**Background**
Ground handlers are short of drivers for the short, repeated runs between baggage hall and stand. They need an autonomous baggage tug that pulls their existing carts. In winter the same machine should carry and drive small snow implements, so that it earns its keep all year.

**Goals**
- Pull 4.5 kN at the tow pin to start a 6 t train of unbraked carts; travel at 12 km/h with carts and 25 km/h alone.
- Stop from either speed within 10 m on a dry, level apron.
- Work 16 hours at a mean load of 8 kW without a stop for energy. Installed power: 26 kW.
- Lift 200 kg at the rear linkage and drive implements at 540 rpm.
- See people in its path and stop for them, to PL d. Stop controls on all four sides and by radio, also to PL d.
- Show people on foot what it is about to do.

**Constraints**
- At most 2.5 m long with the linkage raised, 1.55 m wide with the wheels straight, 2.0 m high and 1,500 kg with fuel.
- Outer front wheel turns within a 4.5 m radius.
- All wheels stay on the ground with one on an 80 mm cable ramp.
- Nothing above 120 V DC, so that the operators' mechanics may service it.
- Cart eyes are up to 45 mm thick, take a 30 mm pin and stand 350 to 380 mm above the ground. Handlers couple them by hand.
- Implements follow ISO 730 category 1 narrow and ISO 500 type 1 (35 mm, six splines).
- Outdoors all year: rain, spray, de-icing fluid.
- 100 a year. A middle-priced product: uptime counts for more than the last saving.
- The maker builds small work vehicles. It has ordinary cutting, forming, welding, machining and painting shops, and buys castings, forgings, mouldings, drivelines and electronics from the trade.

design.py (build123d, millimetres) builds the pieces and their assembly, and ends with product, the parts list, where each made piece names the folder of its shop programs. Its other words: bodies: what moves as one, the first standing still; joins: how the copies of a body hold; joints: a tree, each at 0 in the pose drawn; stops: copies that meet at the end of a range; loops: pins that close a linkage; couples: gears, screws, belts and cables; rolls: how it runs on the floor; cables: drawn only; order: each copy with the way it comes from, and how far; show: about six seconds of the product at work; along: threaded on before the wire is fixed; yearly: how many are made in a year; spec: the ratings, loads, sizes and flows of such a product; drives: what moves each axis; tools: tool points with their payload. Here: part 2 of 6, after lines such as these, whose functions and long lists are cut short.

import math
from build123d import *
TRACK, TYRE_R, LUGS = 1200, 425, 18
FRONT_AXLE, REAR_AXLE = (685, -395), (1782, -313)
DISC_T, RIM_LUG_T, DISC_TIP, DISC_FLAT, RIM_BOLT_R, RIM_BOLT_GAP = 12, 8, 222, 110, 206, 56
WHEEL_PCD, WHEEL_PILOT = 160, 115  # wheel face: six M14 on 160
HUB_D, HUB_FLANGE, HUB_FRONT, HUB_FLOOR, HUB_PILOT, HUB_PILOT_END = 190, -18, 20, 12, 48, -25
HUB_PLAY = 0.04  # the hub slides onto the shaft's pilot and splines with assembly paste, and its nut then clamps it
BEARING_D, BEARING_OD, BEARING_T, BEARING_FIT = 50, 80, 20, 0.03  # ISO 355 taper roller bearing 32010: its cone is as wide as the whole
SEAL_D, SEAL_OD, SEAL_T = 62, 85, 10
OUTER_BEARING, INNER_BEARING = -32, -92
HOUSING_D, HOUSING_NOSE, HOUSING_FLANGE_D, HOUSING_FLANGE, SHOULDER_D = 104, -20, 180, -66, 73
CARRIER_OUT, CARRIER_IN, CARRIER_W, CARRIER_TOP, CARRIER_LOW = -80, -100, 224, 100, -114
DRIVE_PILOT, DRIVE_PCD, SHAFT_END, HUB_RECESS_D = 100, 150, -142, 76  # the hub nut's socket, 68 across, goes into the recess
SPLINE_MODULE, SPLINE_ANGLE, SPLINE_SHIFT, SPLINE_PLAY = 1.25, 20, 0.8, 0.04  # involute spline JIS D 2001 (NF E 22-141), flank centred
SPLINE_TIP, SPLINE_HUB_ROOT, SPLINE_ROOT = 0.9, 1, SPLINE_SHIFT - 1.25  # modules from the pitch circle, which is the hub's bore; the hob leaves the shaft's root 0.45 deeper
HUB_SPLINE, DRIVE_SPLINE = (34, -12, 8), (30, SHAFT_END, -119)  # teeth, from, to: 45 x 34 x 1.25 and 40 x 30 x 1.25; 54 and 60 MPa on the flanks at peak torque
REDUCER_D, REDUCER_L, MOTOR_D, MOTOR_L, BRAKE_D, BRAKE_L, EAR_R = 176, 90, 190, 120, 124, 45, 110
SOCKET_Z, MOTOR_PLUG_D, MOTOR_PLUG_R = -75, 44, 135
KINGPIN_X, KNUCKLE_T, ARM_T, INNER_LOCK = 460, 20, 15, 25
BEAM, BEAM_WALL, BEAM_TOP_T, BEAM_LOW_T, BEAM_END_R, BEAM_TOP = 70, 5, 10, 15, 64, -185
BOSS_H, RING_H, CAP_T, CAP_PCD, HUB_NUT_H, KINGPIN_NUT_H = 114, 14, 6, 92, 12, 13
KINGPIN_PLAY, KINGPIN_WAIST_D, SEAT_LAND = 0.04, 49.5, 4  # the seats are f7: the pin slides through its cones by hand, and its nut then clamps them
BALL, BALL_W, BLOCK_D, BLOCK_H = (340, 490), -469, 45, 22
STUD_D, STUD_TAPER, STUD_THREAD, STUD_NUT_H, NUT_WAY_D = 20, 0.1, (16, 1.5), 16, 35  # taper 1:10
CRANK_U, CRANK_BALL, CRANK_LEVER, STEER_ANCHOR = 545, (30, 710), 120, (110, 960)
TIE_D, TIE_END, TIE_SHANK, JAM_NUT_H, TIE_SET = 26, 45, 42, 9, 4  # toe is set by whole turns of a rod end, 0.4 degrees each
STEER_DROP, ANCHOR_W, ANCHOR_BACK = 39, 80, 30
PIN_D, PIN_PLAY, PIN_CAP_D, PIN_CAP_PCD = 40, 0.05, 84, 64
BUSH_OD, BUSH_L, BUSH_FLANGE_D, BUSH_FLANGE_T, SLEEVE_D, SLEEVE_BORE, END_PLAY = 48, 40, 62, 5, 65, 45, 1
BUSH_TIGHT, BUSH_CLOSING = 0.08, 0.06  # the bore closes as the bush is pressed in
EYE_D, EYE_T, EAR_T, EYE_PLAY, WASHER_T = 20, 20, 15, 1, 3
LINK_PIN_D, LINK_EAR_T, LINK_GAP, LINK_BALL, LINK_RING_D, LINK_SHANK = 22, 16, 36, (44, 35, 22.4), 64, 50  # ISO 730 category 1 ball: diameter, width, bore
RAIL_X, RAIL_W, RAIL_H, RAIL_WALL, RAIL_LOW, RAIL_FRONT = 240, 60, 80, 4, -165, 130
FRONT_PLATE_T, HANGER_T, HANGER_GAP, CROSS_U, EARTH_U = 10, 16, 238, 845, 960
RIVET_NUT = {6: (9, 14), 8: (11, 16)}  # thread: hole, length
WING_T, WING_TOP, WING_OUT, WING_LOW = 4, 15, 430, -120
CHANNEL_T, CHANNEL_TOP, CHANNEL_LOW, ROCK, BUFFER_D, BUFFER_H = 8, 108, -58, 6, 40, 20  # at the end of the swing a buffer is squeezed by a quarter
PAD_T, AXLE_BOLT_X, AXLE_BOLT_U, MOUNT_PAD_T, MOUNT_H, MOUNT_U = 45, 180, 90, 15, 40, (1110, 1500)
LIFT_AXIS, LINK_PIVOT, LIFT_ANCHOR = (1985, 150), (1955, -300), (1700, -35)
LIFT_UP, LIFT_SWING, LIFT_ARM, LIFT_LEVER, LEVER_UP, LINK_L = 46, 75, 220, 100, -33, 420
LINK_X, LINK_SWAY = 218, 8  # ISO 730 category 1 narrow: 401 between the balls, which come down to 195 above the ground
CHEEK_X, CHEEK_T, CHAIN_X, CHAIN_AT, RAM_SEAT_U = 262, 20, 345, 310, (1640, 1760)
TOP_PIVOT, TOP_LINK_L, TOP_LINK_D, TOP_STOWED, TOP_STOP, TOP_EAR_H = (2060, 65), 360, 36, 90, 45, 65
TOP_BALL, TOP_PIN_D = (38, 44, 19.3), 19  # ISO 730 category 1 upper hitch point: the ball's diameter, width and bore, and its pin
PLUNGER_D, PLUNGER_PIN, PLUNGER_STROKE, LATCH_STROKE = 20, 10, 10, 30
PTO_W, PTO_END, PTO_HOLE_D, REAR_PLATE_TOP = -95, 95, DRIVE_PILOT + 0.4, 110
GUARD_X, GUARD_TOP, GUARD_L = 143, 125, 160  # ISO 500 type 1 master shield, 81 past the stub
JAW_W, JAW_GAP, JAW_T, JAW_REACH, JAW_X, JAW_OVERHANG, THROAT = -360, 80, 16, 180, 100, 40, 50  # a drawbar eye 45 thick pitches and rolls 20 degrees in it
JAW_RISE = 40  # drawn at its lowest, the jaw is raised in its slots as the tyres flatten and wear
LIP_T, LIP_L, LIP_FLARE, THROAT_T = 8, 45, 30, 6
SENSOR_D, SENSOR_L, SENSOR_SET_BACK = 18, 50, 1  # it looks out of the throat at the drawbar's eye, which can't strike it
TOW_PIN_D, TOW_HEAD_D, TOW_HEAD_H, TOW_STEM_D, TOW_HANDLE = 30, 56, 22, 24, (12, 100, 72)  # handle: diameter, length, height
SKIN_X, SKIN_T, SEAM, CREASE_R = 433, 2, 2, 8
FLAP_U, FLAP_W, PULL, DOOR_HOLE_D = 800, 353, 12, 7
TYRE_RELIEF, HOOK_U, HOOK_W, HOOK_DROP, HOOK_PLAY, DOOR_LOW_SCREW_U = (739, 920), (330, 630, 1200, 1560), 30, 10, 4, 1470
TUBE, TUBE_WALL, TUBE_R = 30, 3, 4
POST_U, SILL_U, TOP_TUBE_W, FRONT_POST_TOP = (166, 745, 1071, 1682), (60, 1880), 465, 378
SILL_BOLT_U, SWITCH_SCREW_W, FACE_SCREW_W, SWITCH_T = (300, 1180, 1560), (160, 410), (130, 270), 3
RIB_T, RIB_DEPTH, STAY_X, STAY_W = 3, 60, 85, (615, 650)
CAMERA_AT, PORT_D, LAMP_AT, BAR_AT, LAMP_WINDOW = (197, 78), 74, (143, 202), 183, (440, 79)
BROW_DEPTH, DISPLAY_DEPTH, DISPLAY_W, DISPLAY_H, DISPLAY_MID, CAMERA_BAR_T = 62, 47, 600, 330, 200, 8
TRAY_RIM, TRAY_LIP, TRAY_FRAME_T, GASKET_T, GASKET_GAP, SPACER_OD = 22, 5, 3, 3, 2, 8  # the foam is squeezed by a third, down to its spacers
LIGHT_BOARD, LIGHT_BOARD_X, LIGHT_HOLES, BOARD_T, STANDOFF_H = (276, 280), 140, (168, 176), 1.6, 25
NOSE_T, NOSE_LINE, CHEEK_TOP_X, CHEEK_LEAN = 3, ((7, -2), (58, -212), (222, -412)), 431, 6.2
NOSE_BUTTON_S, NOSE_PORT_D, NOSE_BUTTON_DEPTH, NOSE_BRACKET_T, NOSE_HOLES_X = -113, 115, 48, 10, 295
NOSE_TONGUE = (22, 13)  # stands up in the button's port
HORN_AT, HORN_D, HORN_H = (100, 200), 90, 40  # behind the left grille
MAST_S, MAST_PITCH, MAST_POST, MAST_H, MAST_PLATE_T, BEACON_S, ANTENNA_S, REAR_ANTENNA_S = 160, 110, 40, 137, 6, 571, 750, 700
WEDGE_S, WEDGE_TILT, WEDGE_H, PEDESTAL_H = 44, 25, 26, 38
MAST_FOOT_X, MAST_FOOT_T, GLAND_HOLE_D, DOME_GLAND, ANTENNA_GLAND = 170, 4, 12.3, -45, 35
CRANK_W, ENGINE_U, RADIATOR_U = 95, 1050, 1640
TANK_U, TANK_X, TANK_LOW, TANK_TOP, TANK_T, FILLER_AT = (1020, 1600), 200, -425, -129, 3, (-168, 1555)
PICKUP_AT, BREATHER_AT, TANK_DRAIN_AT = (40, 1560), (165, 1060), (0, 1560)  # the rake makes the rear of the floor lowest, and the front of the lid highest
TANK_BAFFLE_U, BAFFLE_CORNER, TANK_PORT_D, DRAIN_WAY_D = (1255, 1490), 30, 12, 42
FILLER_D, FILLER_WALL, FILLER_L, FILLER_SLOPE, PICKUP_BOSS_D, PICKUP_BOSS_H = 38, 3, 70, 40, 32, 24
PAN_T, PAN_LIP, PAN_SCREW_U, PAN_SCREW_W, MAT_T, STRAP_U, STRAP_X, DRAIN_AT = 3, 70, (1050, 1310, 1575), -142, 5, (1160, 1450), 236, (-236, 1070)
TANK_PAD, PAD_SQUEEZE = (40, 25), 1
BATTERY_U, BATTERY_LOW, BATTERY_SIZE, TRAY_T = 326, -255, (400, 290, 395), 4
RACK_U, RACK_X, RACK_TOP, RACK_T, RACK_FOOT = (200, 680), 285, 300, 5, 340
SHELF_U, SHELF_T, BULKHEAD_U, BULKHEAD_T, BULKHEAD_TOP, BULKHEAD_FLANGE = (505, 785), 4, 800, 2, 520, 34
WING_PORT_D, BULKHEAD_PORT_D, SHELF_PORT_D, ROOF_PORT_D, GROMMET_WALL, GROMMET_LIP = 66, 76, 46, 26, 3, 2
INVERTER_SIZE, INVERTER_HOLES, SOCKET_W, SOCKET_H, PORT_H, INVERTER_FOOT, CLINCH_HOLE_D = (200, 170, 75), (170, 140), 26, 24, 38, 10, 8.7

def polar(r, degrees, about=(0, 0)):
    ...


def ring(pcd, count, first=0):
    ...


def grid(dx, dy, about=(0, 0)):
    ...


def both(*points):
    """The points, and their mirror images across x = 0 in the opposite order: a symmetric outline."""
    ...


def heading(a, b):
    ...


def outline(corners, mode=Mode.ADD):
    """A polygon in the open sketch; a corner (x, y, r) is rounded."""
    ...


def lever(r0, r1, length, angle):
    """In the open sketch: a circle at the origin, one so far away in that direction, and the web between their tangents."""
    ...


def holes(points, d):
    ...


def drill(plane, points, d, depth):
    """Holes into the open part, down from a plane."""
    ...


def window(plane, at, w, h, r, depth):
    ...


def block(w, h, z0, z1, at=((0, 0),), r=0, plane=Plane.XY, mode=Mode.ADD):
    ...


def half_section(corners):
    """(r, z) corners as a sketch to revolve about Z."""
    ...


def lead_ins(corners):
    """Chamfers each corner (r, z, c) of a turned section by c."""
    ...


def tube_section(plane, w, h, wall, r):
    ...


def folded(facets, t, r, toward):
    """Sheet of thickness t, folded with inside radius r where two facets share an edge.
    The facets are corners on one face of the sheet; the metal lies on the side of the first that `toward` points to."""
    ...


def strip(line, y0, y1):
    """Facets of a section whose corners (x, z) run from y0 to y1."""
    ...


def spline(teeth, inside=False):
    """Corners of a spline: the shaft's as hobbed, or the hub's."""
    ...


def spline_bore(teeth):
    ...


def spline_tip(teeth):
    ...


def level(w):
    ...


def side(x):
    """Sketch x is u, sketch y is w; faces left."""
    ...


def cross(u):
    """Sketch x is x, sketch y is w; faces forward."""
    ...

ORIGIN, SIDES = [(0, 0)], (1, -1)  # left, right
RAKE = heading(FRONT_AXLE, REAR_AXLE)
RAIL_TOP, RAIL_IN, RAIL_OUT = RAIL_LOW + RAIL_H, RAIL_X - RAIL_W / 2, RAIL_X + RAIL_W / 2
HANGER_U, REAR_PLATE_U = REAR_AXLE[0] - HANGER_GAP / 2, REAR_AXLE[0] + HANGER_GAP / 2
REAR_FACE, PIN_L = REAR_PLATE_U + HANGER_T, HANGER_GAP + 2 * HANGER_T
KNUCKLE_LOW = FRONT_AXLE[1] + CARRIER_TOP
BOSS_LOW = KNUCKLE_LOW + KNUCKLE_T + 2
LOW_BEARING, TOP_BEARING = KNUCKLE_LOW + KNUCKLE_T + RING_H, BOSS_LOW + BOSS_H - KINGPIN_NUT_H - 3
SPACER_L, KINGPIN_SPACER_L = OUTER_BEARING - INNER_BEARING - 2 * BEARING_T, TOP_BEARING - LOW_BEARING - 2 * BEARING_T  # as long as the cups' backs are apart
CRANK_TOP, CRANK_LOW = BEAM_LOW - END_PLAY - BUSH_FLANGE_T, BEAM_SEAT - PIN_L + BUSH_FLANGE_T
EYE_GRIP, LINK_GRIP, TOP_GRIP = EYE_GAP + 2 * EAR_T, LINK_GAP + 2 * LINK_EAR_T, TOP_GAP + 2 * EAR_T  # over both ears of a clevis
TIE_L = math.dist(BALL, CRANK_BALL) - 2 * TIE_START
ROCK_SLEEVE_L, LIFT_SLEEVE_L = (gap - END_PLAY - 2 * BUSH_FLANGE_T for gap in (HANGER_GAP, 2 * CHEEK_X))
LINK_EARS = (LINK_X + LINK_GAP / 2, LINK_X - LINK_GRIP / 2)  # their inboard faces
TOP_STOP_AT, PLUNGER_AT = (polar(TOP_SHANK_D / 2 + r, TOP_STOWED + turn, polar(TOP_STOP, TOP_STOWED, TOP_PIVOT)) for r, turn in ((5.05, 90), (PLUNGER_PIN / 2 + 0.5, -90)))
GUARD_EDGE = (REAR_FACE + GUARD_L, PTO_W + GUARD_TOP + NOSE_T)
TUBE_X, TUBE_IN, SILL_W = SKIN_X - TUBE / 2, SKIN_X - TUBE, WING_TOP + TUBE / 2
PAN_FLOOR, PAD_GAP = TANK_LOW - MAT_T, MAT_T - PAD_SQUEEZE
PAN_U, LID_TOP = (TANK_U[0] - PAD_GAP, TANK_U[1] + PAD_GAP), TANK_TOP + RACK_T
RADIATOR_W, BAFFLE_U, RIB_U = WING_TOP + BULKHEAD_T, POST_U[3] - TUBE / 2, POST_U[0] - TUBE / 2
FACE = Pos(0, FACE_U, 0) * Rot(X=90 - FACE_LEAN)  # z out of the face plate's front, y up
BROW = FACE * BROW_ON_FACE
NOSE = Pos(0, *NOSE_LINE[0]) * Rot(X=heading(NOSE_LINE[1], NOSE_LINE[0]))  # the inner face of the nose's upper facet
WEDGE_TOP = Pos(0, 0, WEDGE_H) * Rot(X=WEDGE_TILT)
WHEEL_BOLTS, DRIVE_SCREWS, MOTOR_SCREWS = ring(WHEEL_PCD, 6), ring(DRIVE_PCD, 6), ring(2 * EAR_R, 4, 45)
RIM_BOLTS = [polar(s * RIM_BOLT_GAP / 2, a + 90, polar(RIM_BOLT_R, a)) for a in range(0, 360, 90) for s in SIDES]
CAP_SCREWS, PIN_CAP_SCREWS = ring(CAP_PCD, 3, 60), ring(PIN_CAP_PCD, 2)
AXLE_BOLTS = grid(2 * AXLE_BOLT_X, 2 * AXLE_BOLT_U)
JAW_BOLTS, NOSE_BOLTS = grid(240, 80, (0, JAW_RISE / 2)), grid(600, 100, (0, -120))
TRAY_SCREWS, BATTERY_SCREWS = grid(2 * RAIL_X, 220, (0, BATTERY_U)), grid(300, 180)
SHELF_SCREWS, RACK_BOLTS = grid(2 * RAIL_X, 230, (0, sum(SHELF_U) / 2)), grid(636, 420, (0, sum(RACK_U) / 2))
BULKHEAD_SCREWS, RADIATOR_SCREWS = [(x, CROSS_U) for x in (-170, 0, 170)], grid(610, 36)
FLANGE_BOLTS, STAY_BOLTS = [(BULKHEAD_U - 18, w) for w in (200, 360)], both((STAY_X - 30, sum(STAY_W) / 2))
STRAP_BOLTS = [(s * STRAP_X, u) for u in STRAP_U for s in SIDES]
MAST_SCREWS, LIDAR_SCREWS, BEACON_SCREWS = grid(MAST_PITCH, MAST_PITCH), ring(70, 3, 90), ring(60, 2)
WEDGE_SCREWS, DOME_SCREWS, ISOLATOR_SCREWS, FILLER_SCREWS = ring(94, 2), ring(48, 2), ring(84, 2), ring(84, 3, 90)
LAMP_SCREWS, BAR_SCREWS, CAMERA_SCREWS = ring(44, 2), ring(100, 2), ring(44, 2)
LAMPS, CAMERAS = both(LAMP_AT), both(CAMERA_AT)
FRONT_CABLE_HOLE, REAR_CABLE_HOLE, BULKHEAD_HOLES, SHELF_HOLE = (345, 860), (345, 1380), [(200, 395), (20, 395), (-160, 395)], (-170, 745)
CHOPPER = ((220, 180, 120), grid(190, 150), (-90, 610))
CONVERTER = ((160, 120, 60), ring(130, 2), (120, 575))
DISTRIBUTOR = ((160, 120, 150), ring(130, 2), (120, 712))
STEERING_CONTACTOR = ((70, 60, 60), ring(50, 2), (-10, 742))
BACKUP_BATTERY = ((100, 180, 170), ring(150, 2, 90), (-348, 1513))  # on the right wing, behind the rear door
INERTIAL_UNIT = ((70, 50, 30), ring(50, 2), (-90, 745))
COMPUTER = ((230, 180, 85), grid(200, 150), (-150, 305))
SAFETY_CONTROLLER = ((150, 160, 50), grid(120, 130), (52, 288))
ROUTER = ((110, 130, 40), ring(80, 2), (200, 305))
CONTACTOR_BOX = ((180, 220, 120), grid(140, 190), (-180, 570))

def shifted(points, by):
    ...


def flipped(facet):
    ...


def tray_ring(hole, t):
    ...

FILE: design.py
def make_tray_gasket():  # closed-cell EPDM
    return tray_ring(SPACER_OD, GASKET_T)


def make_brow_tray():
    z = -BROW_DEPTH
    floor = both((212, 35, z), (250, 43, z), (214, 236, z), (200, 246, z))
    walls = [[a, b, (*b[:2], -SKIN_T), (*a[:2], -SKIN_T)] for a, b in zip(floor[1::2], floor[2::2] + floor[:1])]
    with BuildPart() as part:
        add(folded([floor, *walls], SKIN_T, SKIN_T, (0, 0, -1)))
        drill(level(z), [p for at in LAMPS for p in shifted(LAMP_SCREWS, at)] + [p for at in CAMERAS for p in shifted(CAMERA_SCREWS, at)] + shifted(BAR_SCREWS, (0, BAR_AT)), 5.5, SKIN_T)
        drill(level(z), [*LAMPS, *CAMERAS, (0, BAR_AT)], 16, SKIN_T)
    return part.part


def make_brow_stay():  # ties the brow with its cameras to the hood's rib
    on_tray = lambda y: (STAY_X, *tuple((BROW * Pos(0, y, -BROW_DEPTH - SKIN_T)).position)[1:])
    back = [(STAY_X, RIB_U - RIB_T, w) for w in STAY_W]
    leg = [*back, on_tray(235), on_tray(140)]
    with BuildPart() as part:
        add(folded([both(*back), leg, flipped(leg)], RIB_T, RIB_T, (0, -1, 0)))
        drill(cross(RIB_U - 2 * RIB_T), STAY_BOLTS, CLINCH_HOLE_D, RIB_T)
    return part.part


def make_camera_bar():  # keeps the stereo pair in line
    with BuildPart() as part:
        with BuildSketch():
            Rectangle(2 * CAMERA_AT[0] + 70, 40)
            holes([p for s in SIDES for p in shifted(CAMERA_SCREWS, (s * CAMERA_AT[0], 0))], 5.5)
            holes(both((CAMERA_AT[0], 0)), 16)
        extrude(amount=CAMERA_BAR_T)
    return part.part


def make_face_bracket():
    on_face = lambda y: tuple((FACE * Pos(0, y, -SKIN_T)).position)[1:]
    rear = POST_U[0] + TUBE / 2
    with BuildPart() as part:
        with BuildSketch():
            outline([on_face(60), (rear, FACE_SCREW_W[0] - 25, 10), (rear, FACE_SCREW_W[1] + 25, 10), on_face(340)])
            holes([(POST_U[0], w) for w in FACE_SCREW_W], DOOR_HOLE_D)
            holes([HORN_AT], 9)
        extrude(amount=SWITCH_T)
    return part.part


def make_light_board():
    with BuildPart() as part:
        with BuildSketch():
            Rectangle(*LIGHT_BOARD)
            holes(grid(*LIGHT_HOLES), 3.2)
        extrude(amount=BOARD_T)
    return part.part


# ---------------------------------------------------------------- Nose
def cheek_x(w):
    return CHEEK_TOP_X + w * math.tan(math.radians(CHEEK_LEAN))


def make_nose():
    top, knee, chin = ((cheek_x(w), u, w) for u, w in NOSE_LINE)
    outside = Plane(NOSE * Pos(0, 0, NOSE_T))
    with BuildPart() as part:
        add(folded([both(top, knee), both(knee, chin), both(chin, (280, 330, -430))], NOSE_T, NOSE_T, (0, -1, 0)))
        with BuildSketch(outside):
            with Locations((0, NOSE_BUTTON_S)):
                Circle(NOSE_PORT_D / 2)
            with Locations((0, NOSE_BUTTON_S - NOSE_PORT_D / 2)):
                RectangleRounded(NOSE_TONGUE[0], 2 * NOSE_TONGUE[1], 3, mode=Mode.SUBTRACT)
        extrude(amount=-NOSE_T, mode=Mode.SUBTRACT)
        drill(outside, grid(2 * NOSE_HOLES_X, 32, (0, -135)), 12, NOSE_T)
        for s in SIDES:
            window(outside, (s * NOSE_HOLES_X, -176), 60, 5, 2, NOSE_T)
    return part.part


def make_cheek():
    arch = [(229, -412), (229, -330), (264, -200), (360, -70), (450, -22), (520, -2)]  # cut back for the steered tyre
    with BuildPart() as part:
        with BuildSketch():
            outline([(u, w / math.cos(math.radians(CHEEK_LEAN))) for u, w in (*NOSE_LINE, *arch)])
        extrude(amount=NOSE_T)
    return part.part


def make_nose_bracket():
    t, x, u, low, high = NOSE_BRACKET_T, 345, RAIL_FRONT - FRONT_PLATE_T, -195, -45
    on_nose = lambda w: NOSE_LINE[0][0] + (w - NOSE_LINE[0][1]) * (NOSE_LINE[1][0] - NOSE_LINE[0][0]) / (NOSE_LINE[1][1] - NOSE_LINE[0][1])
    leg = [(x, u, low), (x, u, high), (x, on_nose(high), high), (x, on_nose(low), low)]
    with BuildPart() as part:
        add(folded([both(*leg[:2]), leg, flipped(leg)], t, 15, (0, -1, 0)))
        drill(cross(u - t), NOSE_BOLTS, 10, t)
        window(cross(u - t), (0, -110), 120, 90, 10, t)
    return part.part


def make_button_bracket():
    x, z = 72, -NOSE_BUTTON_DEPTH
    with BuildPart() as part:
        add(folded(strip([(-x, 0), (-x, z), (x, z), (x, 0)], -x, x), NOSE_T, NOSE_T, (-1, 0, 0)))
        drill(level(z), [(0, 0)], 22.3, NOSE_T)  # IEC 60947-5-1 panel hole
    return part.part


# ---------------------------------------------------------------- Mast
def mast_section():
    """A 40 x 40 slotted profile: one side's corners, turned four times."""
    h = MAST_POST / 2
    one = [(h, 2 - h), (h, -4), (h - 4, -4), (h - 4, -9), (h - 7, -9), (8, -4), (8, 4), (h - 7, 9), (h - 4, 9), (h - 4, 4), (h, 4), (h, h - 2)]
    return [p for turn in (1, 1j, -1, -1j) for p in (((complex(*q) * turn).real, (complex(*q) * turn).imag) for q in one)]


MAST_CORE, MAST_THREAD = 6.8, 20


def make_mast_post():
    with BuildPart() as part:
        with BuildSketch():
            outline(mast_section())
            holes([(0, 0)], MAST_CORE)
        extrude(amount=MAST_H)
        for z in (MAST_THREAD, MAST_H):
            drill(level(z), [(0, 0)], 8, MAST_THREAD)
    return part.part


def make_mast_foot():  # stiffens the hood under the mast
    with BuildPart() as part:
        with BuildSketch():
            RectangleRounded(2 * MAST_FOOT_X, MAST_PITCH + MAST_POST + 10, 10)
            holes(MAST_SCREWS, 10)
            with Locations((0, DOME_GLAND / 2)):
                SlotCenterToCenter(-DOME_GLAND, 32, rotation=90, mode=Mode.SUBTRACT)
        extrude(amount=MAST_FOOT_T)
    return part.part


def make_mast_plate():
    with BuildPart() as part:
        with BuildSketch():
            RectangleRounded(MAST_PITCH + MAST_POST, MAST_PITCH + MAST_POST, 6)
            holes(MAST_SCREWS, 9)
            holes(LIDAR_SCREWS, 6.6)
            holes([(0, 0)], 20)
        extrude(amount=MAST_PLATE_T)
    return part.part


def make_lidar_wedge():
    depth, rise = 68, 34 * math.tan(math.radians(WEDGE_TILT))
    with BuildPart() as part:
        with BuildSketch(Plane.YZ):
            outline([(-depth / 2, 0), (depth / 2 + 3, 0), (depth / 2 + 3, WEDGE_H + rise), (depth / 2, WEDGE_H + rise), (-depth / 2, WEDGE_H - rise)])
        extrude(amount=36, both=True)
        block(112, 40, 0, 6, r=8)
        drill(level(6), WEDGE_SCREWS, 5.5, 6)
        drill(Plane(WEDGE_TOP), DOME_SCREWS, 4.5, 40)
        drill(Plane(WEDGE_TOP).offset(-8), DOME_SCREWS, 9, 40)
    return part.part


# ---------------------------------------------------------------- Frame
def make_rail():
    with BuildPart() as part:
        extrude(tube_section(cross(REAR_PLATE_U), RAIL_W, RAIL_H, RAIL_WALL, 2 * RAIL_WALL), amount=REAR_PLATE_U - RAIL_FRONT)
        drill(level(RAIL_H / 2), [(0, u) for x, u in SHELF_SCREWS if x > 0] + [(0, EARTH_U)], RIVET_NUT[8][0], RAIL_WALL)
        drill(level(RAIL_WALL - RAIL_H / 2), [(0, u) for x, u in TRAY_SCREWS if x > 0] + [(0, REAR_AXLE[0])], RIVET_NUT[8][0], RAIL_WALL)
        drill(side(RAIL_W / 2), [(u, PAN_SCREW_W - RAIL_LOW - RAIL_H / 2) for u in PAN_SCREW_U], RIVET_NUT[8][0], RAIL_W)  # the inner holes vent the tube
    return part.part


def make_cross_tube():
    with BuildPart() as part:
        extrude(tube_section(Plane.YZ, RAIL_W, RAIL_H, RAIL_WALL, 2 * RAIL_WALL), amount=RAIL_IN, both=True)
        drill(level(RAIL_H / 2), [(x, 0) for x, u in BULKHEAD_SCREWS], RIVET_NUT[8][0], RAIL_WALL)
    return part.part


def make_front_plate():
    with BuildPart() as part:
        with BuildSketch():
            outline(both((325, -200, 10), (325, -40, 10)))
            holes(NOSE_BOLTS, 11)
            with Locations((0, -110)):
                RectangleRounded(120, 90, 10, mode=Mode.SUBTRACT)
        extrude(amount=FRONT_PLATE_T)
    return part.part


def make_hanger():
    with BuildPart() as part:
        with BuildSketch():
            outline(both((55, REAR_AXLE[1] - 50, 30), (RAIL_IN, RAIL_LOW - 40), (RAIL_IN, RAIL_TOP), (105, RAIL_TOP), (105, PTO_W - 105, 60)))
            holes([(0, REAR_AXLE[1])], PIN_D)
            holes(shifted(PIN_CAP_SCREWS, (0, REAR_AXLE[1])), 8)
        extrude(amount=HANGER_T)
    return part.part


def make_rear_plate():
    x, wide, w = CHEEK_X + CHEEK_T + 10, CHAIN_X + LINK_EAR_T + 8, LINK_PIVOT[1]
    with BuildPart() as part:
        with BuildSketch():
            outline(both((155, JAW_W - 80, 10), (wide, w - 50, 10), (wide, w + 50, 10), (x, RAIL_LOW - 15, 30), (x, REAR_PLATE_TOP, 5)))
            with Locations((LINK_X, REAR_PLATE_TOP)):  # for the lift actuator
                RectangleRounded(66, 2 * (REAR_PLATE_TOP + 15), 30, mode=Mode.SUBTRACT)
            holes([(0, REAR_AXLE[1])], PIN_D)
            holes([(0, PTO_W)], PTO_HOLE_D)
            holes(shifted(DRIVE_SCREWS, (0, PTO_W)), 13.5)
            holes(shifted(JAW_BOLTS, (0, JAW_W)), 16)
        extrude(amount=HANGER_T)
    return part.part


def make_left_wing():
    x, front, rear = RAIL_OUT, RAIL_FRONT, REAR_PLATE_U
    deck = [(x, front, WING_TOP), (WING_OUT, front, WING_TOP), (WING_OUT, rear, WING_TOP), (x, rear, WING_TOP)]
    wall = [(x, u, w) for u, w in ((front, WING_TOP), (rear, WING_TOP), (rear, WING_LOW), (560, WING_LOW), (500, -300), (430, -400), (250, -400), (front, -200))]
    with BuildPart() as part:
        add(folded([deck, wall], WING_T, 6, (0, 0, -1)))
        top = level(WING_TOP)
        drill(top, [(TUBE_X, u) for u in SILL_BOLT_U], 11, WING_T)
        drill(top, [p for p in RACK_BOLTS + shifted(RADIATOR_SCREWS, (0, RADIATOR_U)) if p[0] > 0], 9, WING_T)
        drill(top, [FRONT_CABLE_HOLE, REAR_CABLE_HOLE], WING_PORT_D, WING_T)
        window(top, (WING_OUT, sum(TYRE_RELIEF) / 2), 2 * TUBE, TYRE_RELIEF[1] - TYRE_RELIEF[0], 20, WING_T)
    return part.part


def make_right_wing():
    with BuildPart() as part:
        add(mirror(make_left_wing(), Plane.YZ, mode=Mode.PRIVATE))
        drill(level(WING_TOP), shifted(*BACKUP_BATTERY[1:]), 6, WING_T)
    return part.part


def make_axle_pad():
    with BuildPart() as part:
        with BuildSketch():
            Rectangle(2 * (RAIL_IN - AXLE_BOLT_X), 2 * AXLE_BOLT_U + 50)
            holes(ring(2 * AXLE_BOLT_U, 2, 90), 16)
        extrude(amount=PAD_T)
    return part.part


def make_mount_pad():
    with BuildPart() as part:
        with BuildSketch():
            RectangleRounded(40, 70, 5)
            holes([(0, 0)], 10)
        extrude(amount=MOUNT_PAD_T)
    return part.part


def make_lift_cheek():
    with BuildPart() as part:
        with BuildSketch():
            u, w = LIFT_AXIS
            outline([(REAR_FACE, RAIL_LOW - 20), (REAR_FACE + 35, RAIL_LOW - 20, 15), (u + 50, w - 50, 40), (u + 50, w + 50, 40), (u - 55, w + 50, 30), (REAR_FACE, REAR_PLATE_TOP - 5)])
            holes([LIFT_AXIS], PIN_D)
            holes(shifted(PIN_CAP_SCREWS, LIFT_AXIS), 8)
        extrude(amount=CHEEK_T)
    return part.part


def ear(root, reach, r, hole, t):
    """One ear of a clevis: its hole at the origin, its root at y = -reach."""
    with BuildPart() as part:
        with BuildSketch():
            outline(both((root / 2, -reach), (root / 2, 10 - reach), (r, 0)))
            Circle(r)
            holes([(0, 0)], hole)
        extrude(amount=t)
    return part.part


def make_link_ear():
    return ear(84, LINK_PIVOT[0] - REAR_FACE, 28, LINK_PIN_D, LINK_EAR_T)


def make_ram_seat():  # puts the lift's thrust into the rail, along it
    with BuildPart() as part:
        with BuildSketch():
            outline([(x, u, 8) for x, u in ((LINK_EARS[1] - 6, RAM_SEAT_U[0]), (RAIL_OUT - 6, RAM_SEAT_U[0]), (RAIL_OUT - 6, RAM_SEAT_U[1]), (LINK_EARS[1] - 6, RAM_SEAT_U[1]))])
        extrude(amount=MOUNT_PAD_T)
    return part.part


def make_ram_lug():
    return ear(90, LIFT_ANCHOR[1] - RAIL_TOP - MOUNT_PAD_T, 26, LINK_PIN_D, LINK_EAR_T)


def make_top_link_ear():
    with BuildPart() as part:
        with BuildSketch():
            (u, w), low, under = TOP_PIVOT, GUARD_EDGE[1] + 5, REAR_PLATE_TOP - 4
            outline([(REAR_FACE, low), (u + 36, low, 20), (u + 40, w + TOP_EAR_H, 15), (u - 34, w + TOP_EAR_H, 8), (u - 34, under, 12), (REAR_FACE, under)])
            holes([TOP_PIVOT], TOP_PIN_D)
            holes([TOP_STOP_AT], 10)
            holes([PLUNGER_AT], PLUNGER_D)
        extrude(amount=EAR_T)
    return part.part


def make_pto_guard():
    with BuildPart() as part:
        add(folded(strip([(-GUARD_X, -70), (-GUARD_X, GUARD_TOP), (GUARD_X, GUARD_TOP), (GUARD_X, -70)], 0, GUARD_L), NOSE_T, NOSE_T, (-1, 0, 0)))
    return part.part


# ---------------------------------------------------------------- Wheel corners
def make_wheel_disc():
    with BuildPart() as part:
        with BuildSketch():
            outline([(*polar(s * DISC_FLAT / 2, a + 90, polar(DISC_TIP, a)), 12) for a in range(0, 360, 90) for s in (-1, 1)])
            holes([(0, 0)], WHEEL_PILOT + 0.5)
            holes(WHEEL_BOLTS, 15.5)
            holes(RIM_BOLTS, 11)
            holes(ring(280, 4), 9)
        extrude(amount=DISC_T)
    return part.part


def hub_section():
    flange, pilot, nose, recess, bore = HUB_D / 2, WHEEL_PILOT / 2, SEAL_D / 2, HUB_RECESS_D / 2, spline_bore(HUB_SPLINE[0])
    return lead_ins([(HUB_PILOT / 2, OUTER_BEARING, 0.5), (nose, OUTER_BEARING, 1), (nose, HUB_FLANGE), (flange, HUB_FLANGE, 1), (flange, 0, 1), (pilot, 0), (pilot, HUB_FRONT, 2),
                     (recess, HUB_FRONT, 1), (recess, HUB_FLOOR), (bore, HUB_FLOOR, 0.5), (bore, HUB_PILOT_END + 1, 0.5), (HUB_PILOT / 2, HUB_PILOT_END + 1)])


def make_hub():
    with BuildPart() as part:
        revolve(hub_section())
        drill(Plane.XY, WHEEL_BOLTS, 14, -HUB_FLANGE)
        with BuildSketch(level(HUB_PILOT_END)):
            outline(spline(HUB_SPLINE[0], inside=True))
        extrude(amount=HUB_FLOOR - HUB_PILOT_END, mode=Mode.SUBTRACT)
    return part.part


HUB_THREAD = (40, 1.5, HUB_FLOOR - 1, HUB_FLOOR + HUB_NUT_H + 2)  # diameter, pitch, from, to
SPLINE_STOCK = SPLINE_MODULE * (1 + SPLINE_SHIFT - SPLINE_TIP)  # what is turned off the teeth after hobbing


def hub_shaft_section(stock=0):  # behind each spline is a neck for the hob to run out
    d, pitch, start, end = HUB_THREAD
    (hub, hub_from, hub_to), (drive, drive_from, drive_to) = ((spline_tip(teeth), z0, z1) for teeth, z0, z1 in (HUB_SPLINE, DRIVE_SPLINE))
    pilot, journal, relief, collar, neck = (HUB_PILOT - HUB_PLAY) / 2, (BEARING_D + BEARING_FIT) / 2, d / 2 - 1.2, INNER_BEARING - 5, 2
    return lead_ins([(0, drive_from), (drive + stock, drive_from, 1), (drive + stock, drive_to), (drive - neck, drive_to), (drive - neck, collar), (31, collar, 0.5), (31, INNER_BEARING, 0.5),
                     (journal, INNER_BEARING), (journal, OUTER_BEARING - 1, 0.5), (pilot, OUTER_BEARING - 1), (pilot, HUB_PILOT_END, pilot - hub - SPLINE_STOCK), (hub - neck, HUB_PILOT_END), (hub - neck, hub_from),
                     (hub + stock, hub_from), (hub + stock, hub_to, 1), (relief, hub_to), (relief, start), (d / 2, start), (d / 2, end, 1.2), (0, end)])


def make_hub_shaft():
    with BuildPart() as part:
        revolve(hub_shaft_section())
        for teeth, z0, z1 in (HUB_SPLINE, DRIVE_SPLINE):
            with BuildSketch(level(z0)):
                Circle(spline_tip(teeth) + 1)
                outline([polar(math.hypot(*p) + 0.02 * (k % 6 in (2, 3)), heading((0, 0), p)) for k, p in enumerate(spline(teeth))], Mode.SUBTRACT)
            extrude(amount=z1 - z0, mode=Mode.SUBTRACT)
    return part.part


def spacer_section(length, stock=0):
    return lead_ins([(BEARING_D / 2 + 0.05, -stock, 0.5), (30, -stock, 0.5), (30, length + stock, 0.5), (BEARING_D / 2 + 0.05, length + stock, 0.5)])


def make_bearing_spacer():  # sets the bearings' preload, so that the nut clamps hub, cones and spacer against the shaft's collar
    with BuildPart() as part:
        revolve(spacer_section(SPACER_L))
    return part.part


def hub_housing_section():
    body, flange, pilot, seat = HOUSING_D / 2, HOUSING_FLANGE_D / 2, DRIVE_PILOT / 2 - 0.02, (BEARING_OD - BEARING_FIT) / 2
    return lead_ins([(seat, INNER_BEARING, 1), (pilot, INNER_BEARING, 1), (pilot, CARRIER_OUT), (flange, CARRIER_OUT, 1), (flange, HOUSING_FLANGE, 1), (body, HOUSING_FLANGE), (body, HOUSING_NOSE, 1),
                     (SEAL_OD / 2, HOUSING_NOSE, 1), (SEAL_OD / 2, OUTER_BEARING + 1), (seat, OUTER_BEARING + 1, 0.5), (seat, OUTER_BEARING - BEARING_T), (SHOULDER_D / 2, OUTER_BEARING - BEARING_T),
                     (SHOULDER_D / 2, INNER_BEARING + BEARING_T), (seat, INNER_BEARING + BEARING_T)])


def make_hub_housing():
    with BuildPart() as part:
        revolve(hub_housing_section())
        drill(level(HOUSING_FLANGE), DRIVE_SCREWS, 13.5, HOUSING_FLANGE - CARRIER_OUT)
    return part.part


def carrier(top):
    with BuildPart() as part:
        with BuildSketch():
            outline(both((CARRIER_W / 2, CARRIER_LOW), (CARRIER_W / 2, top)))
            holes([(0, 0)], DRIVE_PILOT)
            holes(DRIVE_SCREWS, 13.5)
        extrude(amount=CARRIER_OUT - CARRIER_IN)
    return part.part


def make_knuckle_plate():
    return carrier(CARRIER_TOP)


def make_axle_end():
    return carrier(CHANNEL_TOP)


# ---------------------------------------------------------------- Steering
CARRIER_X = (TRACK / 2 + CARRIER_IN - KINGPIN_X, TRACK / 2 + CARRIER_OUT - KINGPIN_X)  # the knuckle plate's faces, from the kingpin


def make_knuckle_top():
    with BuildPart() as part:
        with BuildSketch():
            y = CARRIER_W / 2
            outline([(CARRIER_X[1], -y), (CARRIER_X[1], y), (-30, y, 10), (-45, 50), (-45, -50), (-30, -y, 10)])
            holes([(0, 0)], BEARING_D)
        extrude(amount=KNUCKLE_T)
    return part.part


def make_knuckle_gusset():
    with BuildPart() as part:
        with BuildSketch():
            outline([(0, -12), (0, -110), (-12, -110), (-62, -12), (-62, 0), (-12, 0)])
        extrude(amount=BEAM_TOP_T)
    return part.part


def make_steering_arm():
    x, y = BALL[0] - KINGPIN_X, BALL[1] - FRONT_AXLE[0]
    with BuildPart() as part:
        with BuildSketch():
            outline([(CARRIER_X[1], -CARRIER_W / 2), (CARRIER_X[1], CARRIER_W / 2), (0, CARRIER_W / 2, 15), (x - 45, -40, 30), (x - 34, y - 34, 12), (x + 34, y - 34, 12)])
            holes([(x, y)], NUT_WAY_D)
        extrude(amount=ARM_T)
    return part.part


def stud_block_section():
    small, large = (STUD_D - STUD_TAPER * BLOCK_H) / 2, STUD_D / 2
    return lead_ins([(small, 0, 0.3), (BLOCK_D / 2, 0), (BLOCK_D / 2, BLOCK_H, 1), (large, BLOCK_H, 0.3)])


def make_stud_block():
    with BuildPart() as part:
        revolve(stud_block_section())
    return part.part


MAGNET_D, MAGNET_H = 16, 6
KINGPIN_THREAD = (45, 1.5, TOP_BEARING - KNUCKLE_LOW - 1, TOP_BEARING - KNUCKLE_LOW + KINGPIN_NUT_H + 2)

def kingpin_section():
    d, pitch, start, end = KINGPIN_THREAD
    neck, seat, waist, relief = BEARING_D / 2 + 0.035, (BEARING_D - KINGPIN_PLAY) / 2, KINGPIN_WAIST_D / 2, d / 2 - 1.2
    low, high = LOW_BEARING + BEARING_T + SEAT_LAND - KNUCKLE_LOW, TOP_BEARING - BEARING_T - SEAT_LAND - KNUCKLE_LOW
    return lead_ins([(0, -8), (30, -8, 1), (30, 0, 0.5), (neck, 0), (neck, KNUCKLE_T - 1), (seat, KNUCKLE_T - 0.5), (seat, low), (waist, low), (waist, high), (seat, high),
                     (seat, start - 3, 1), (relief, start - 3), (relief, start), (d / 2, start), (d / 2, end, 1.2), (0, end)])


def make_kingpin():
    with BuildPart() as part:
        revolve(kingpin_section())
        top = KINGPIN_THREAD[3]
        revolve(half_section([(0, top), (MAGNET_D / 2, top), (MAGNET_D / 2, top - MAGNET_H), (0, top - MAGNET_H - 0.3 * MAGNET_D)]), mode=Mode.SUBTRACT)  # for the encoder's magnet
    return part.part


def make_kingpin_spacer():  # sets the bearings' preload, so that the nut clamps ring, cones and spacer on the knuckle
    with BuildPart() as part:
        revolve(spacer_section(KINGPIN_SPACER_L))
    return part.part


def seal_ring_section():
    return lead_ins([(BEARING_D / 2 + 0.05, 0, 0.5), (SEAL_D / 2, 0, 0.5), (SEAL_D / 2, RING_H, 1), (BEARING_D / 2 + 0.05, RING_H, 0.5)])


def make_seal_ring():
    with BuildPart() as part:
        revolve(seal_ring_section())
    return part.part


def kingpin_boss_section(stock=0):  # stock stays in the seats until after welding
    r, seat, low, high = HOUSING_D / 2, (BEARING_OD - BEARING_FIT) / 2 - stock, LOW_BEARING - BOSS_LOW, TOP_BEARING - BOSS_LOW
    return lead_ins([(SEAL_OD / 2, 0, 1), (r, 0, 1), (r, BOSS_H, 0.5), (seat, BOSS_H, 1 + stock), (seat, high - BEARING_T), (SHOULDER_D / 2, high - BEARING_T),
                     (SHOULDER_D / 2, low + BEARING_T), (seat, low + BEARING_T), (seat, low - 1, 0.5 + stock), (SEAL_OD / 2, low - 1)])


def make_kingpin_boss():
    with BuildPart() as part:
        revolve(kingpin_boss_section())
        drill(level(BOSS_H), CAP_SCREWS, 5, 14)
    return part.part


def make_kingpin_cap():
    with BuildPart() as part:
        with BuildSketch():
            Circle(HOUSING_D / 2 + 3)
            holes(CAP_SCREWS, 6)
            holes([(0, 0)], 18)
        extrude(amount=CAP_T)
    return part.part


def make_beam_tube():
    with BuildPart() as part:
        extrude(tube_section(Plane.YZ, BEAM, BEAM, BEAM_WALL, 2 * BEAM_WALL), amount=KINGPIN_X - HOUSING_D / 2 - 1, both=True)
    return part.part


def beam_blank():
    """In the open sketch: what the beam's two plates share."""
    tongue = CRANK_U - FRONT_AXLE[0]
    SlotCenterToCenter(2 * KINGPIN_X, 2 * BEAM_END_R)
    outline(both((110, -BEAM_END_R), (42, tongue - 46, 30)))
    holes(both((KINGPIN_X, 0)), HOUSING_D + 0.4)
    holes([(0, tongue)], PIN_D)


def make_beam_top():
    with BuildPart() as part:
        with BuildSketch():
            beam_blank()
            with Locations(*both((AXLE_BOLT_X, 0))):
                RectangleRounded(60, 2 * AXLE_BOLT_U + 50, 15)
            holes(AXLE_BOLTS, 17.5)
            holes(shifted(PIN_CAP_SCREWS, (0, CRANK_U - FRONT_AXLE[0])), 8)
        extrude(amount=BEAM_TOP_T)
    return part.part


def make_beam_bottom():
    x, y = STEER_ANCHOR[0], STEER_ANCHOR[1] - FRONT_AXLE[0]
    with BuildPart() as part:
        with BuildSketch():
            beam_blank()
            tail = y + ANCHOR_BACK + EAR_T + 5
            outline([(x - 110, BEAM_END_R), (x + 55, BEAM_END_R), (x + ANCHOR_W / 2 + 8, tail, 8), (x - ANCHOR_W / 2 - 8, tail, 8)])
            holes([(x, y)], NUT_WAY_D)  # the clevis pin goes in through it
        extrude(amount=BEAM_LOW_T)
    return part.part


def make_anchor_block():
    with BuildPart() as part:
        Box(ANCHOR_W, EAR_T, STEER_DROP + EYE_GRIP / 2 + 5, align=(Align.CENTER, Align.MIN, Align.MAX))
    return part.part


def make_anchor_ear():
    return ear(ANCHOR_W - 10, ANCHOR_BACK, 24, EYE_D, EAR_T)


def make_crank_plate():
    x, y = CRANK_BALL[0] + 34, CRANK_BALL[1] - CRANK_U + 34
    with BuildPart() as part:
        with BuildSketch():
            outline(both((50, -50, 45), (x, y, 10)))
            holes(both((CRANK_BALL[0], CRANK_BALL[1] - CRANK_U)), NUT_WAY_D)
            holes([(0, 0)], SLEEVE_D + 0.4)
        extrude(amount=ARM_T)
    return part.part


def sleeve_lever(arms, hole, t):
    """arms: the length and the direction of each."""
    with BuildPart() as part:
        with BuildSketch():
            for length, angle in arms:
                lever(48, hole + 4, length, angle)
            holes([(0, 0)], SLEEVE_D + 0.4)
            holes([polar(*arm) for arm in arms], hole)
        extrude(amount=t)
    return part.part


def make_crank_lever():
    return sleeve_lever([(CRANK_LEVER, 0)], EYE_D, EAR_T)


TIE_THREAD = (18, 1.5, 36)  # diameter, pitch, depth


def make_tie_rod():
    with BuildPart() as part:
        with BuildSketch():
            Circle(TIE_D / 2)
            holes([(0, 0)], 16)
        extrude(amount=TIE_L)
        for z in (TIE_THREAD[2], TIE_L):
            drill(level(z), [(0, 0)], TIE_THREAD[0], TIE_THREAD[2])
        for z in (TIE_THREAD[2] + 7, TIE_L):
            drill(level(z), [(0, 0)], TIE_THREAD[0] - TIE_THREAD[1], TIE_THREAD[2] + 7)
    return part.part


# ---------------------------------------------------------------- Pivots and rear axle
def sleeve_section(length, stock=0):
    """stock stays in the seats until after welding."""
    r, seat, bore, deep = SLEEVE_D / 2, BUSH_OD / 2 - stock, SLEEVE_BORE / 2, BUSH_L + 1
    return lead_ins([(seat, 0, 1 + stock), (r, 0), (r, length), (seat, length, 1 + stock), (seat, length - deep), (bore, length - deep), (bore, deep), (seat, deep)])


def sleeve(length):
    with BuildPart() as part:
        revolve(sleeve_section(length))
        drill(side(SLEEVE_D / 2), [(0, length / 2)], 6, SLEEVE_D / 2)  # for the grease nipple
    return part.part


def make_crank_sleeve():
    return sleeve(CRANK_TOP - CRANK_LOW)


def make_rock_sleeve():
    return sleeve(ROCK_SLEEVE_L)


def make_lift_sleeve():
    return sleeve(LIFT_SLEEVE_L)


def bush_section():
    r, bore = (BUSH_OD + BUSH_TIGHT) / 2, (PIN_D + BUSH_CLOSING) / 2
    return lead_ins([(bore, -BUSH_L, 0.5), (r, -BUSH_L, 1), (r, 0), (BUSH_FLANGE_D / 2, 0), (BUSH_FLANGE_D / 2, BUSH_FLANGE_T, 0.5), (bore, BUSH_FLANGE_T, 1)])


def make_bush():
    with BuildPart() as part:
        revolve(bush_section())
    return part.part


PIN_THREAD_L, LIFT_PIN_L = 28, 2 * (CHEEK_X + CHEEK_T)


def pin_section(length):
    r = (PIN_D - PIN_PLAY) / 2
    return lead_ins([(0, 0), (r, 0, 1), (r, length, 1), (0, length)])


def pin(length):
    with BuildPart() as part:
        revolve(pin_section(length))
        for z in (PIN_THREAD_L, length):
            drill(level(z), [(0, 0)], 12, PIN_THREAD_L)
    return part.part


def make_pivot_pin():
    return pin(PIN_L)


def make_lift_pin():
    return pin(LIFT_PIN_L)


def make_pin_cap():
    with BuildPart() as part:
        with BuildSketch():
            Circle(PIN_CAP_D / 2 + 2)
            holes([(0, 0)], 13.5)
            holes(PIN_CAP_SCREWS, 9)
        extrude(amount=CAP_T)
    return part.part


def make_thrust_cap():
    with BuildPart() as part:
        with BuildSketch():
            Circle(BUSH_FLANGE_D / 2 + 1)
            holes([(0, 0)], 13.5)
        extrude(amount=CAP_T)
    return part.part


PLUG_Z = CARRIER_IN - REDUCER_L + SOCKET_Z  # the motor's plug, along the wheel's axis


def make_axle_channel():
    """Along its own y."""
    x, half = CARRIER_W / 2, TRACK / 2 + CARRIER_IN
    with BuildPart() as part:
        add(folded(strip([(-x, CHANNEL_LOW), (-x, CHANNEL_TOP), (x, CHANNEL_TOP), (x, CHANNEL_LOW)], -half, half), CHANNEL_T, 12, (1, 0, 0)))
        drill(side(x), [(0, 0)], SLEEVE_D + 0.4, CARRIER_W)
        drill(level(CHANNEL_TOP), ring(TRACK + 2 * PLUG_Z, 2, 90), 80, CHANNEL_T)
    return part.part


# ---------------------------------------------------------------- Lift and tow jaw
def make_lift_arm():
    return sleeve_lever([(LIFT_ARM, 0)], LINK_PIN_D, LINK_EAR_T)


def make_lift_lever():
    """A lift arm with the actuator's lever on it."""
    return sleeve_lever([(LIFT_ARM, 0), (LIFT_LEVER, LEVER_UP - LIFT_UP)], LINK_PIN_D, LINK_EAR_T)


def make_lower_link():
    """A ball end is welded to each end."""
    end, mid = LINK_BALL[0] / 2, 29
    with BuildPart() as part:
        with BuildSketch():
            outline([(LINK_SHANK, -end), (LIFT_ARM, -mid), (LINK_L - LINK_SHANK, -end), (LINK_L - LINK_SHANK, end), (LIFT_ARM, mid), (LINK_SHANK, end)])
            holes([(LIFT_ARM, 0)], EYE_D)
            holes([(CHAIN_AT, 0)], 14)
        extrude(amount=EYE_T)
    return part.part


def make_jaw_back():
    with BuildPart() as part:
        with BuildSketch():
            RectangleRounded(290, 160, 12)
            with Locations(*shifted(JAW_BOLTS, (0, -JAW_RISE / 2))):
                SlotCenterToCenter(JAW_RISE, 17.5, rotation=90, mode=Mode.SUBTRACT)
        extrude(amount=JAW_T)
    return part.part


def jaw_cheek(top):
    """The pin's hole at the origin. It lies level, and meets the raked back at that height above the jaw's middle."""
    root = top * math.tan(math.radians(RAKE)) - JAW_REACH
    with BuildPart() as part:
        with BuildSketch():
            outline(both((60, root), (JAW_X, -20, 30), (JAW_X, JAW_OVERHANG)))
            holes([(0, 0)], TOW_PIN_D + 1)
        extrude(amount=JAW_T)
    return part.part


def make_jaw_plate():
    return jaw_cheek(JAW_GAP / 2 + JAW_T)


def make_jaw_floor():
    return jaw_cheek(-JAW_GAP / 2)


def make_jaw_lip():
    with BuildPart() as part:
        with BuildSketch():
            outline(both((JAW_X, 0), (JAW_X, LIP_L, 15)))
        extrude(amount=LIP_T)
    return part.part


def make_jaw_throat():
    """Its wings lead the drawbar's eye in, and its back stops the eye under the pin."""
    x, wide = THROAT * math.tan(math.radians(22.5)), JAW_X - 12
    line = both((wide, wide - x - THROAT), (x, -THROAT))
    with BuildPart() as part:
        add(folded([[(*a, 0), (*b, 0), (*b, JAW_GAP), (*a, JAW_GAP)] for a, b in zip(line, line[1:])], THROAT_T, 14, (1, -1, 0)))
        drill(cross(-THROAT - THROAT_T), [(0, JAW_GAP / 2)], SENSOR_D, THROAT_T)
    return part.part


TOW_PIN_L, LATCH_H, LANYARD_H = JAW_GAP + 2 * JAW_T + 20, TOW_HEAD_H + PLUNGER_PIN / 2 + 1, 52


def tow_pin_section():
    """The tapered tip finds the eye, and the cone under the head pushes the latch aside."""
    r, head, stem, top = TOW_PIN_D / 2, TOW_HEAD_D / 2, TOW_STEM_D / 2, TOW_HANDLE[2] + 12
    return lead_ins([(0, -TOW_PIN_L), (r - 6, -TOW_PIN_L), (r, 16 - TOW_PIN_L), (r, 0), (head - PLUNGER_STROKE, 0), (head, TOW_HEAD_H - 4), (head, TOW_HEAD_H, 0.5), (stem, TOW_HEAD_H), (stem, top, 1), (0, top)])


def make_tow_pin():
    with BuildPart() as part:
        revolve(tow_pin_section())
        revolve(half_section([(0, -TOW_PIN_L), (2.3, -TOW_PIN_L), (0, 4 - TOW_PIN_L)]), mode=Mode.SUBTRACT)  # the lathe's centre
        drill(side(TOW_STEM_D), [(0, TOW_HANDLE[2])], TOW_HANDLE[0], 2 * TOW_STEM_D)
        drill(side(TOW_STEM_D), [(0, LANYARD_H)], 4, 2 * TOW_STEM_D)
    return part.part


def make_latch_ear():  # its plunger stands over the tow pin's head
    with BuildPart() as part:
        with BuildSketch():
            outline(both((24, -LATCH_H), (24, 24, 15)))
            holes([(0, 0)], PLUNGER_D)
        extrude(amount=EAR_T)
    return part.part


# ---------------------------------------------------------------- Tank, trays and racks
def make_tank_shell():
    with BuildPart() as part:
        add(folded(strip([(-TANK_X, TANK_TOP), (-TANK_X, TANK_LOW), (TANK_X, TANK_LOW), (TANK_X, TANK_TOP)], TANK_U[0] + TANK_T, TANK_U[1] - TANK_T), TANK_T, 5, (1, 0, 0)))
        drill(level(TANK_LOW + TANK_T), [TANK_DRAIN_AT], TANK_PORT_D, TANK_T)
    return part.part


def make_tank_end():
    with BuildPart() as part:
        with BuildSketch():
            outline(both((TANK_X, TANK_LOW, 5 + TANK_T), (TANK_X, TANK_TOP)))
        extrude(amount=TANK_T)
    return part.part


def make_tank_baffle():
    """Fuel and air pass its cut corners slowly; the rear one keeps a pool round the pickup while the tug brakes."""
    x, low, top, c = TANK_X - TANK_T, TANK_LOW + TANK_T, TANK_TOP - 2, BAFFLE_CORNER
    with BuildPart() as part:
        with BuildSketch():
            outline(both((x - c, low), (x, low + c), (x, top - c), (x - c, top)))
            holes([(0, (low + top) / 2)], 80)  # for filling
        extrude(amount=TANK_T)
    return part.part


def make_tank_lid():
    with BuildPart() as part:
        with BuildSketch():
            outline(both((TANK_X, TANK_U[0]), (TANK_X, TANK_U[1])))
            with Locations(FILLER_AT):
                SlotOverall(46, FILLER_D - 2 * FILLER_WALL - 2, rotation=90, mode=Mode.SUBTRACT)
            holes([PICKUP_AT, BREATHER_AT], TANK_PORT_D)
        extrude(amount=RACK_T)
    return part.part


def make_filler_neck():
    """Mitred to lean back under the radiator; the filler's hose is clipped on it."""
    with BuildPart() as part:
        with BuildSketch(level(-FILLER_D)):
            Circle(FILLER_D / 2)
            holes([(0, 0)], FILLER_D - 2 * FILLER_WALL)
        extrude(amount=FILLER_D + FILLER_L)
        split(bisect_by=Plane((0, 0, 0), z_dir=(0, *polar(1, 180 - FILLER_SLOPE))), keep=Keep.TOP)
    return part.part


def make_pickup_boss():  # also for the breather and the drain plug
    with BuildPart() as part:
        with BuildSketch():
            Circle(PICKUP_BOSS_D / 2)
            holes([(0, 0)], 16)
        extrude(amount=PICKUP_BOSS_H)
    return part.part


def make_tank_mat():
    with BuildPart() as part:
        with BuildSketch():
            outline(both((TANK_X - 10, TANK_U[0], 10), (TANK_X - 10, TANK_U[1], 10)))
            holes([TANK_DRAIN_AT], DRAIN_WAY_D)
        extrude(amount=MAT_T)
    return part.part


def make_tank_pad():  # squeezed by a fifth over the lid and at the tank's ends; a snug guide at its sides
    with BuildPart() as part:
        with BuildSketch():
            Rectangle(*TANK_PAD)
        extrude(amount=MAT_T)
    return part.part


def make_tank_strap():
    x, top = TANK_X + MAT_T, LID_TOP + PAD_GAP
    with BuildPart() as part:
        add(folded(strip(both((STRAP_X + 20, PAN_FLOOR), (x, PAN_FLOOR), (x, top)), -TANK_PAD[0] / 2, TANK_PAD[0] / 2), PAN_T, PAN_T, (0, 0, 1)))
        drill(level(PAN_FLOOR + PAN_T), both((STRAP_X, 0)), 9, PAN_T)
    return part.part


def make_belly_pan():
    """Its low ends stop the tank fore and aft."""
    x, end, top, relief = RAIL_OUT, TANK_X - 10, WING_LOW - 4, 12
    floor = both(*[(a, u, PAN_FLOOR) for a, u in ((end, PAN_U[0]), (end + relief, PAN_U[0] + relief), (x, PAN_U[0] + relief), (x, PAN_U[1] - relief), (end + relief, PAN_U[1] - relief), (end, PAN_U[1]))])
    edges = [(floor[2], floor[3], top), (floor[8], floor[9], top), (floor[5], floor[6], PAN_FLOOR + PAN_LIP), (floor[11], floor[0], PAN_FLOOR + PAN_LIP)]
    with BuildPart() as part:
        add(folded([floor, *[[a, b, (*b[:2], w), (*a[:2], w)] for a, b, w in edges]], PAN_T, PAN_T, (0, 0, -1)))
        drill(side(x + PAN_T), [(u, PAN_SCREW_W) for u in PAN_SCREW_U], 9, 2 * (x + PAN_T))
        drill(level(PAN_FLOOR), STRAP_BOLTS, 9, PAN_T)
        drill(level(PAN_FLOOR), [DRAIN_AT], 16.5, PAN_T)
        drill(level(PAN_FLOOR), [TANK_DRAIN_AT], DRAIN_WAY_D, PAN_T)
    return part.part


def make_battery_tray():
    """Hung under the rails: with the nose off, it is let down with the battery on a lifting table."""
    x, half, flange = RAIL_IN - 2, BATTERY_SIZE[1] / 2 + 3, RAIL_LOW - TRAY_T
    with BuildPart() as part:
        add(folded(strip(both((RAIL_OUT - 6, flange), (x, flange), (x, BATTERY_LOW - TRAY_T)), BATTERY_U - half, BATTERY_U + half), TRAY_T, TRAY_T, (0, 0, 1)))
        drill(level(RAIL_LOW), TRAY_SCREWS, 9, TRAY_T)
        drill(level(BATTERY_LOW), shifted(BATTERY_SCREWS, (0, BATTERY_U)), 9, TRAY_T)
    return part.part


SHELF_UNITS, DECK_UNITS = (CHOPPER, CONVERTER, DISTRIBUTOR, INERTIAL_UNIT, STEERING_CONTACTOR), (COMPUTER, SAFETY_CONTROLLER, ROUTER, CONTACTOR_BOX)


def make_power_shelf():
    with BuildPart() as part:
        with BuildSketch():
            outline(both((RAIL_OUT - 6, SHELF_U[0], 8), (RAIL_OUT - 6, SHELF_U[1], 8)))
            holes(SHELF_SCREWS, 9)
            holes([p for size, screws, at in SHELF_UNITS for p in shifted(screws, at)], 6.6)
            holes([SHELF_HOLE], SHELF_PORT_D)
        extrude(amount=SHELF_T)
    return part.part
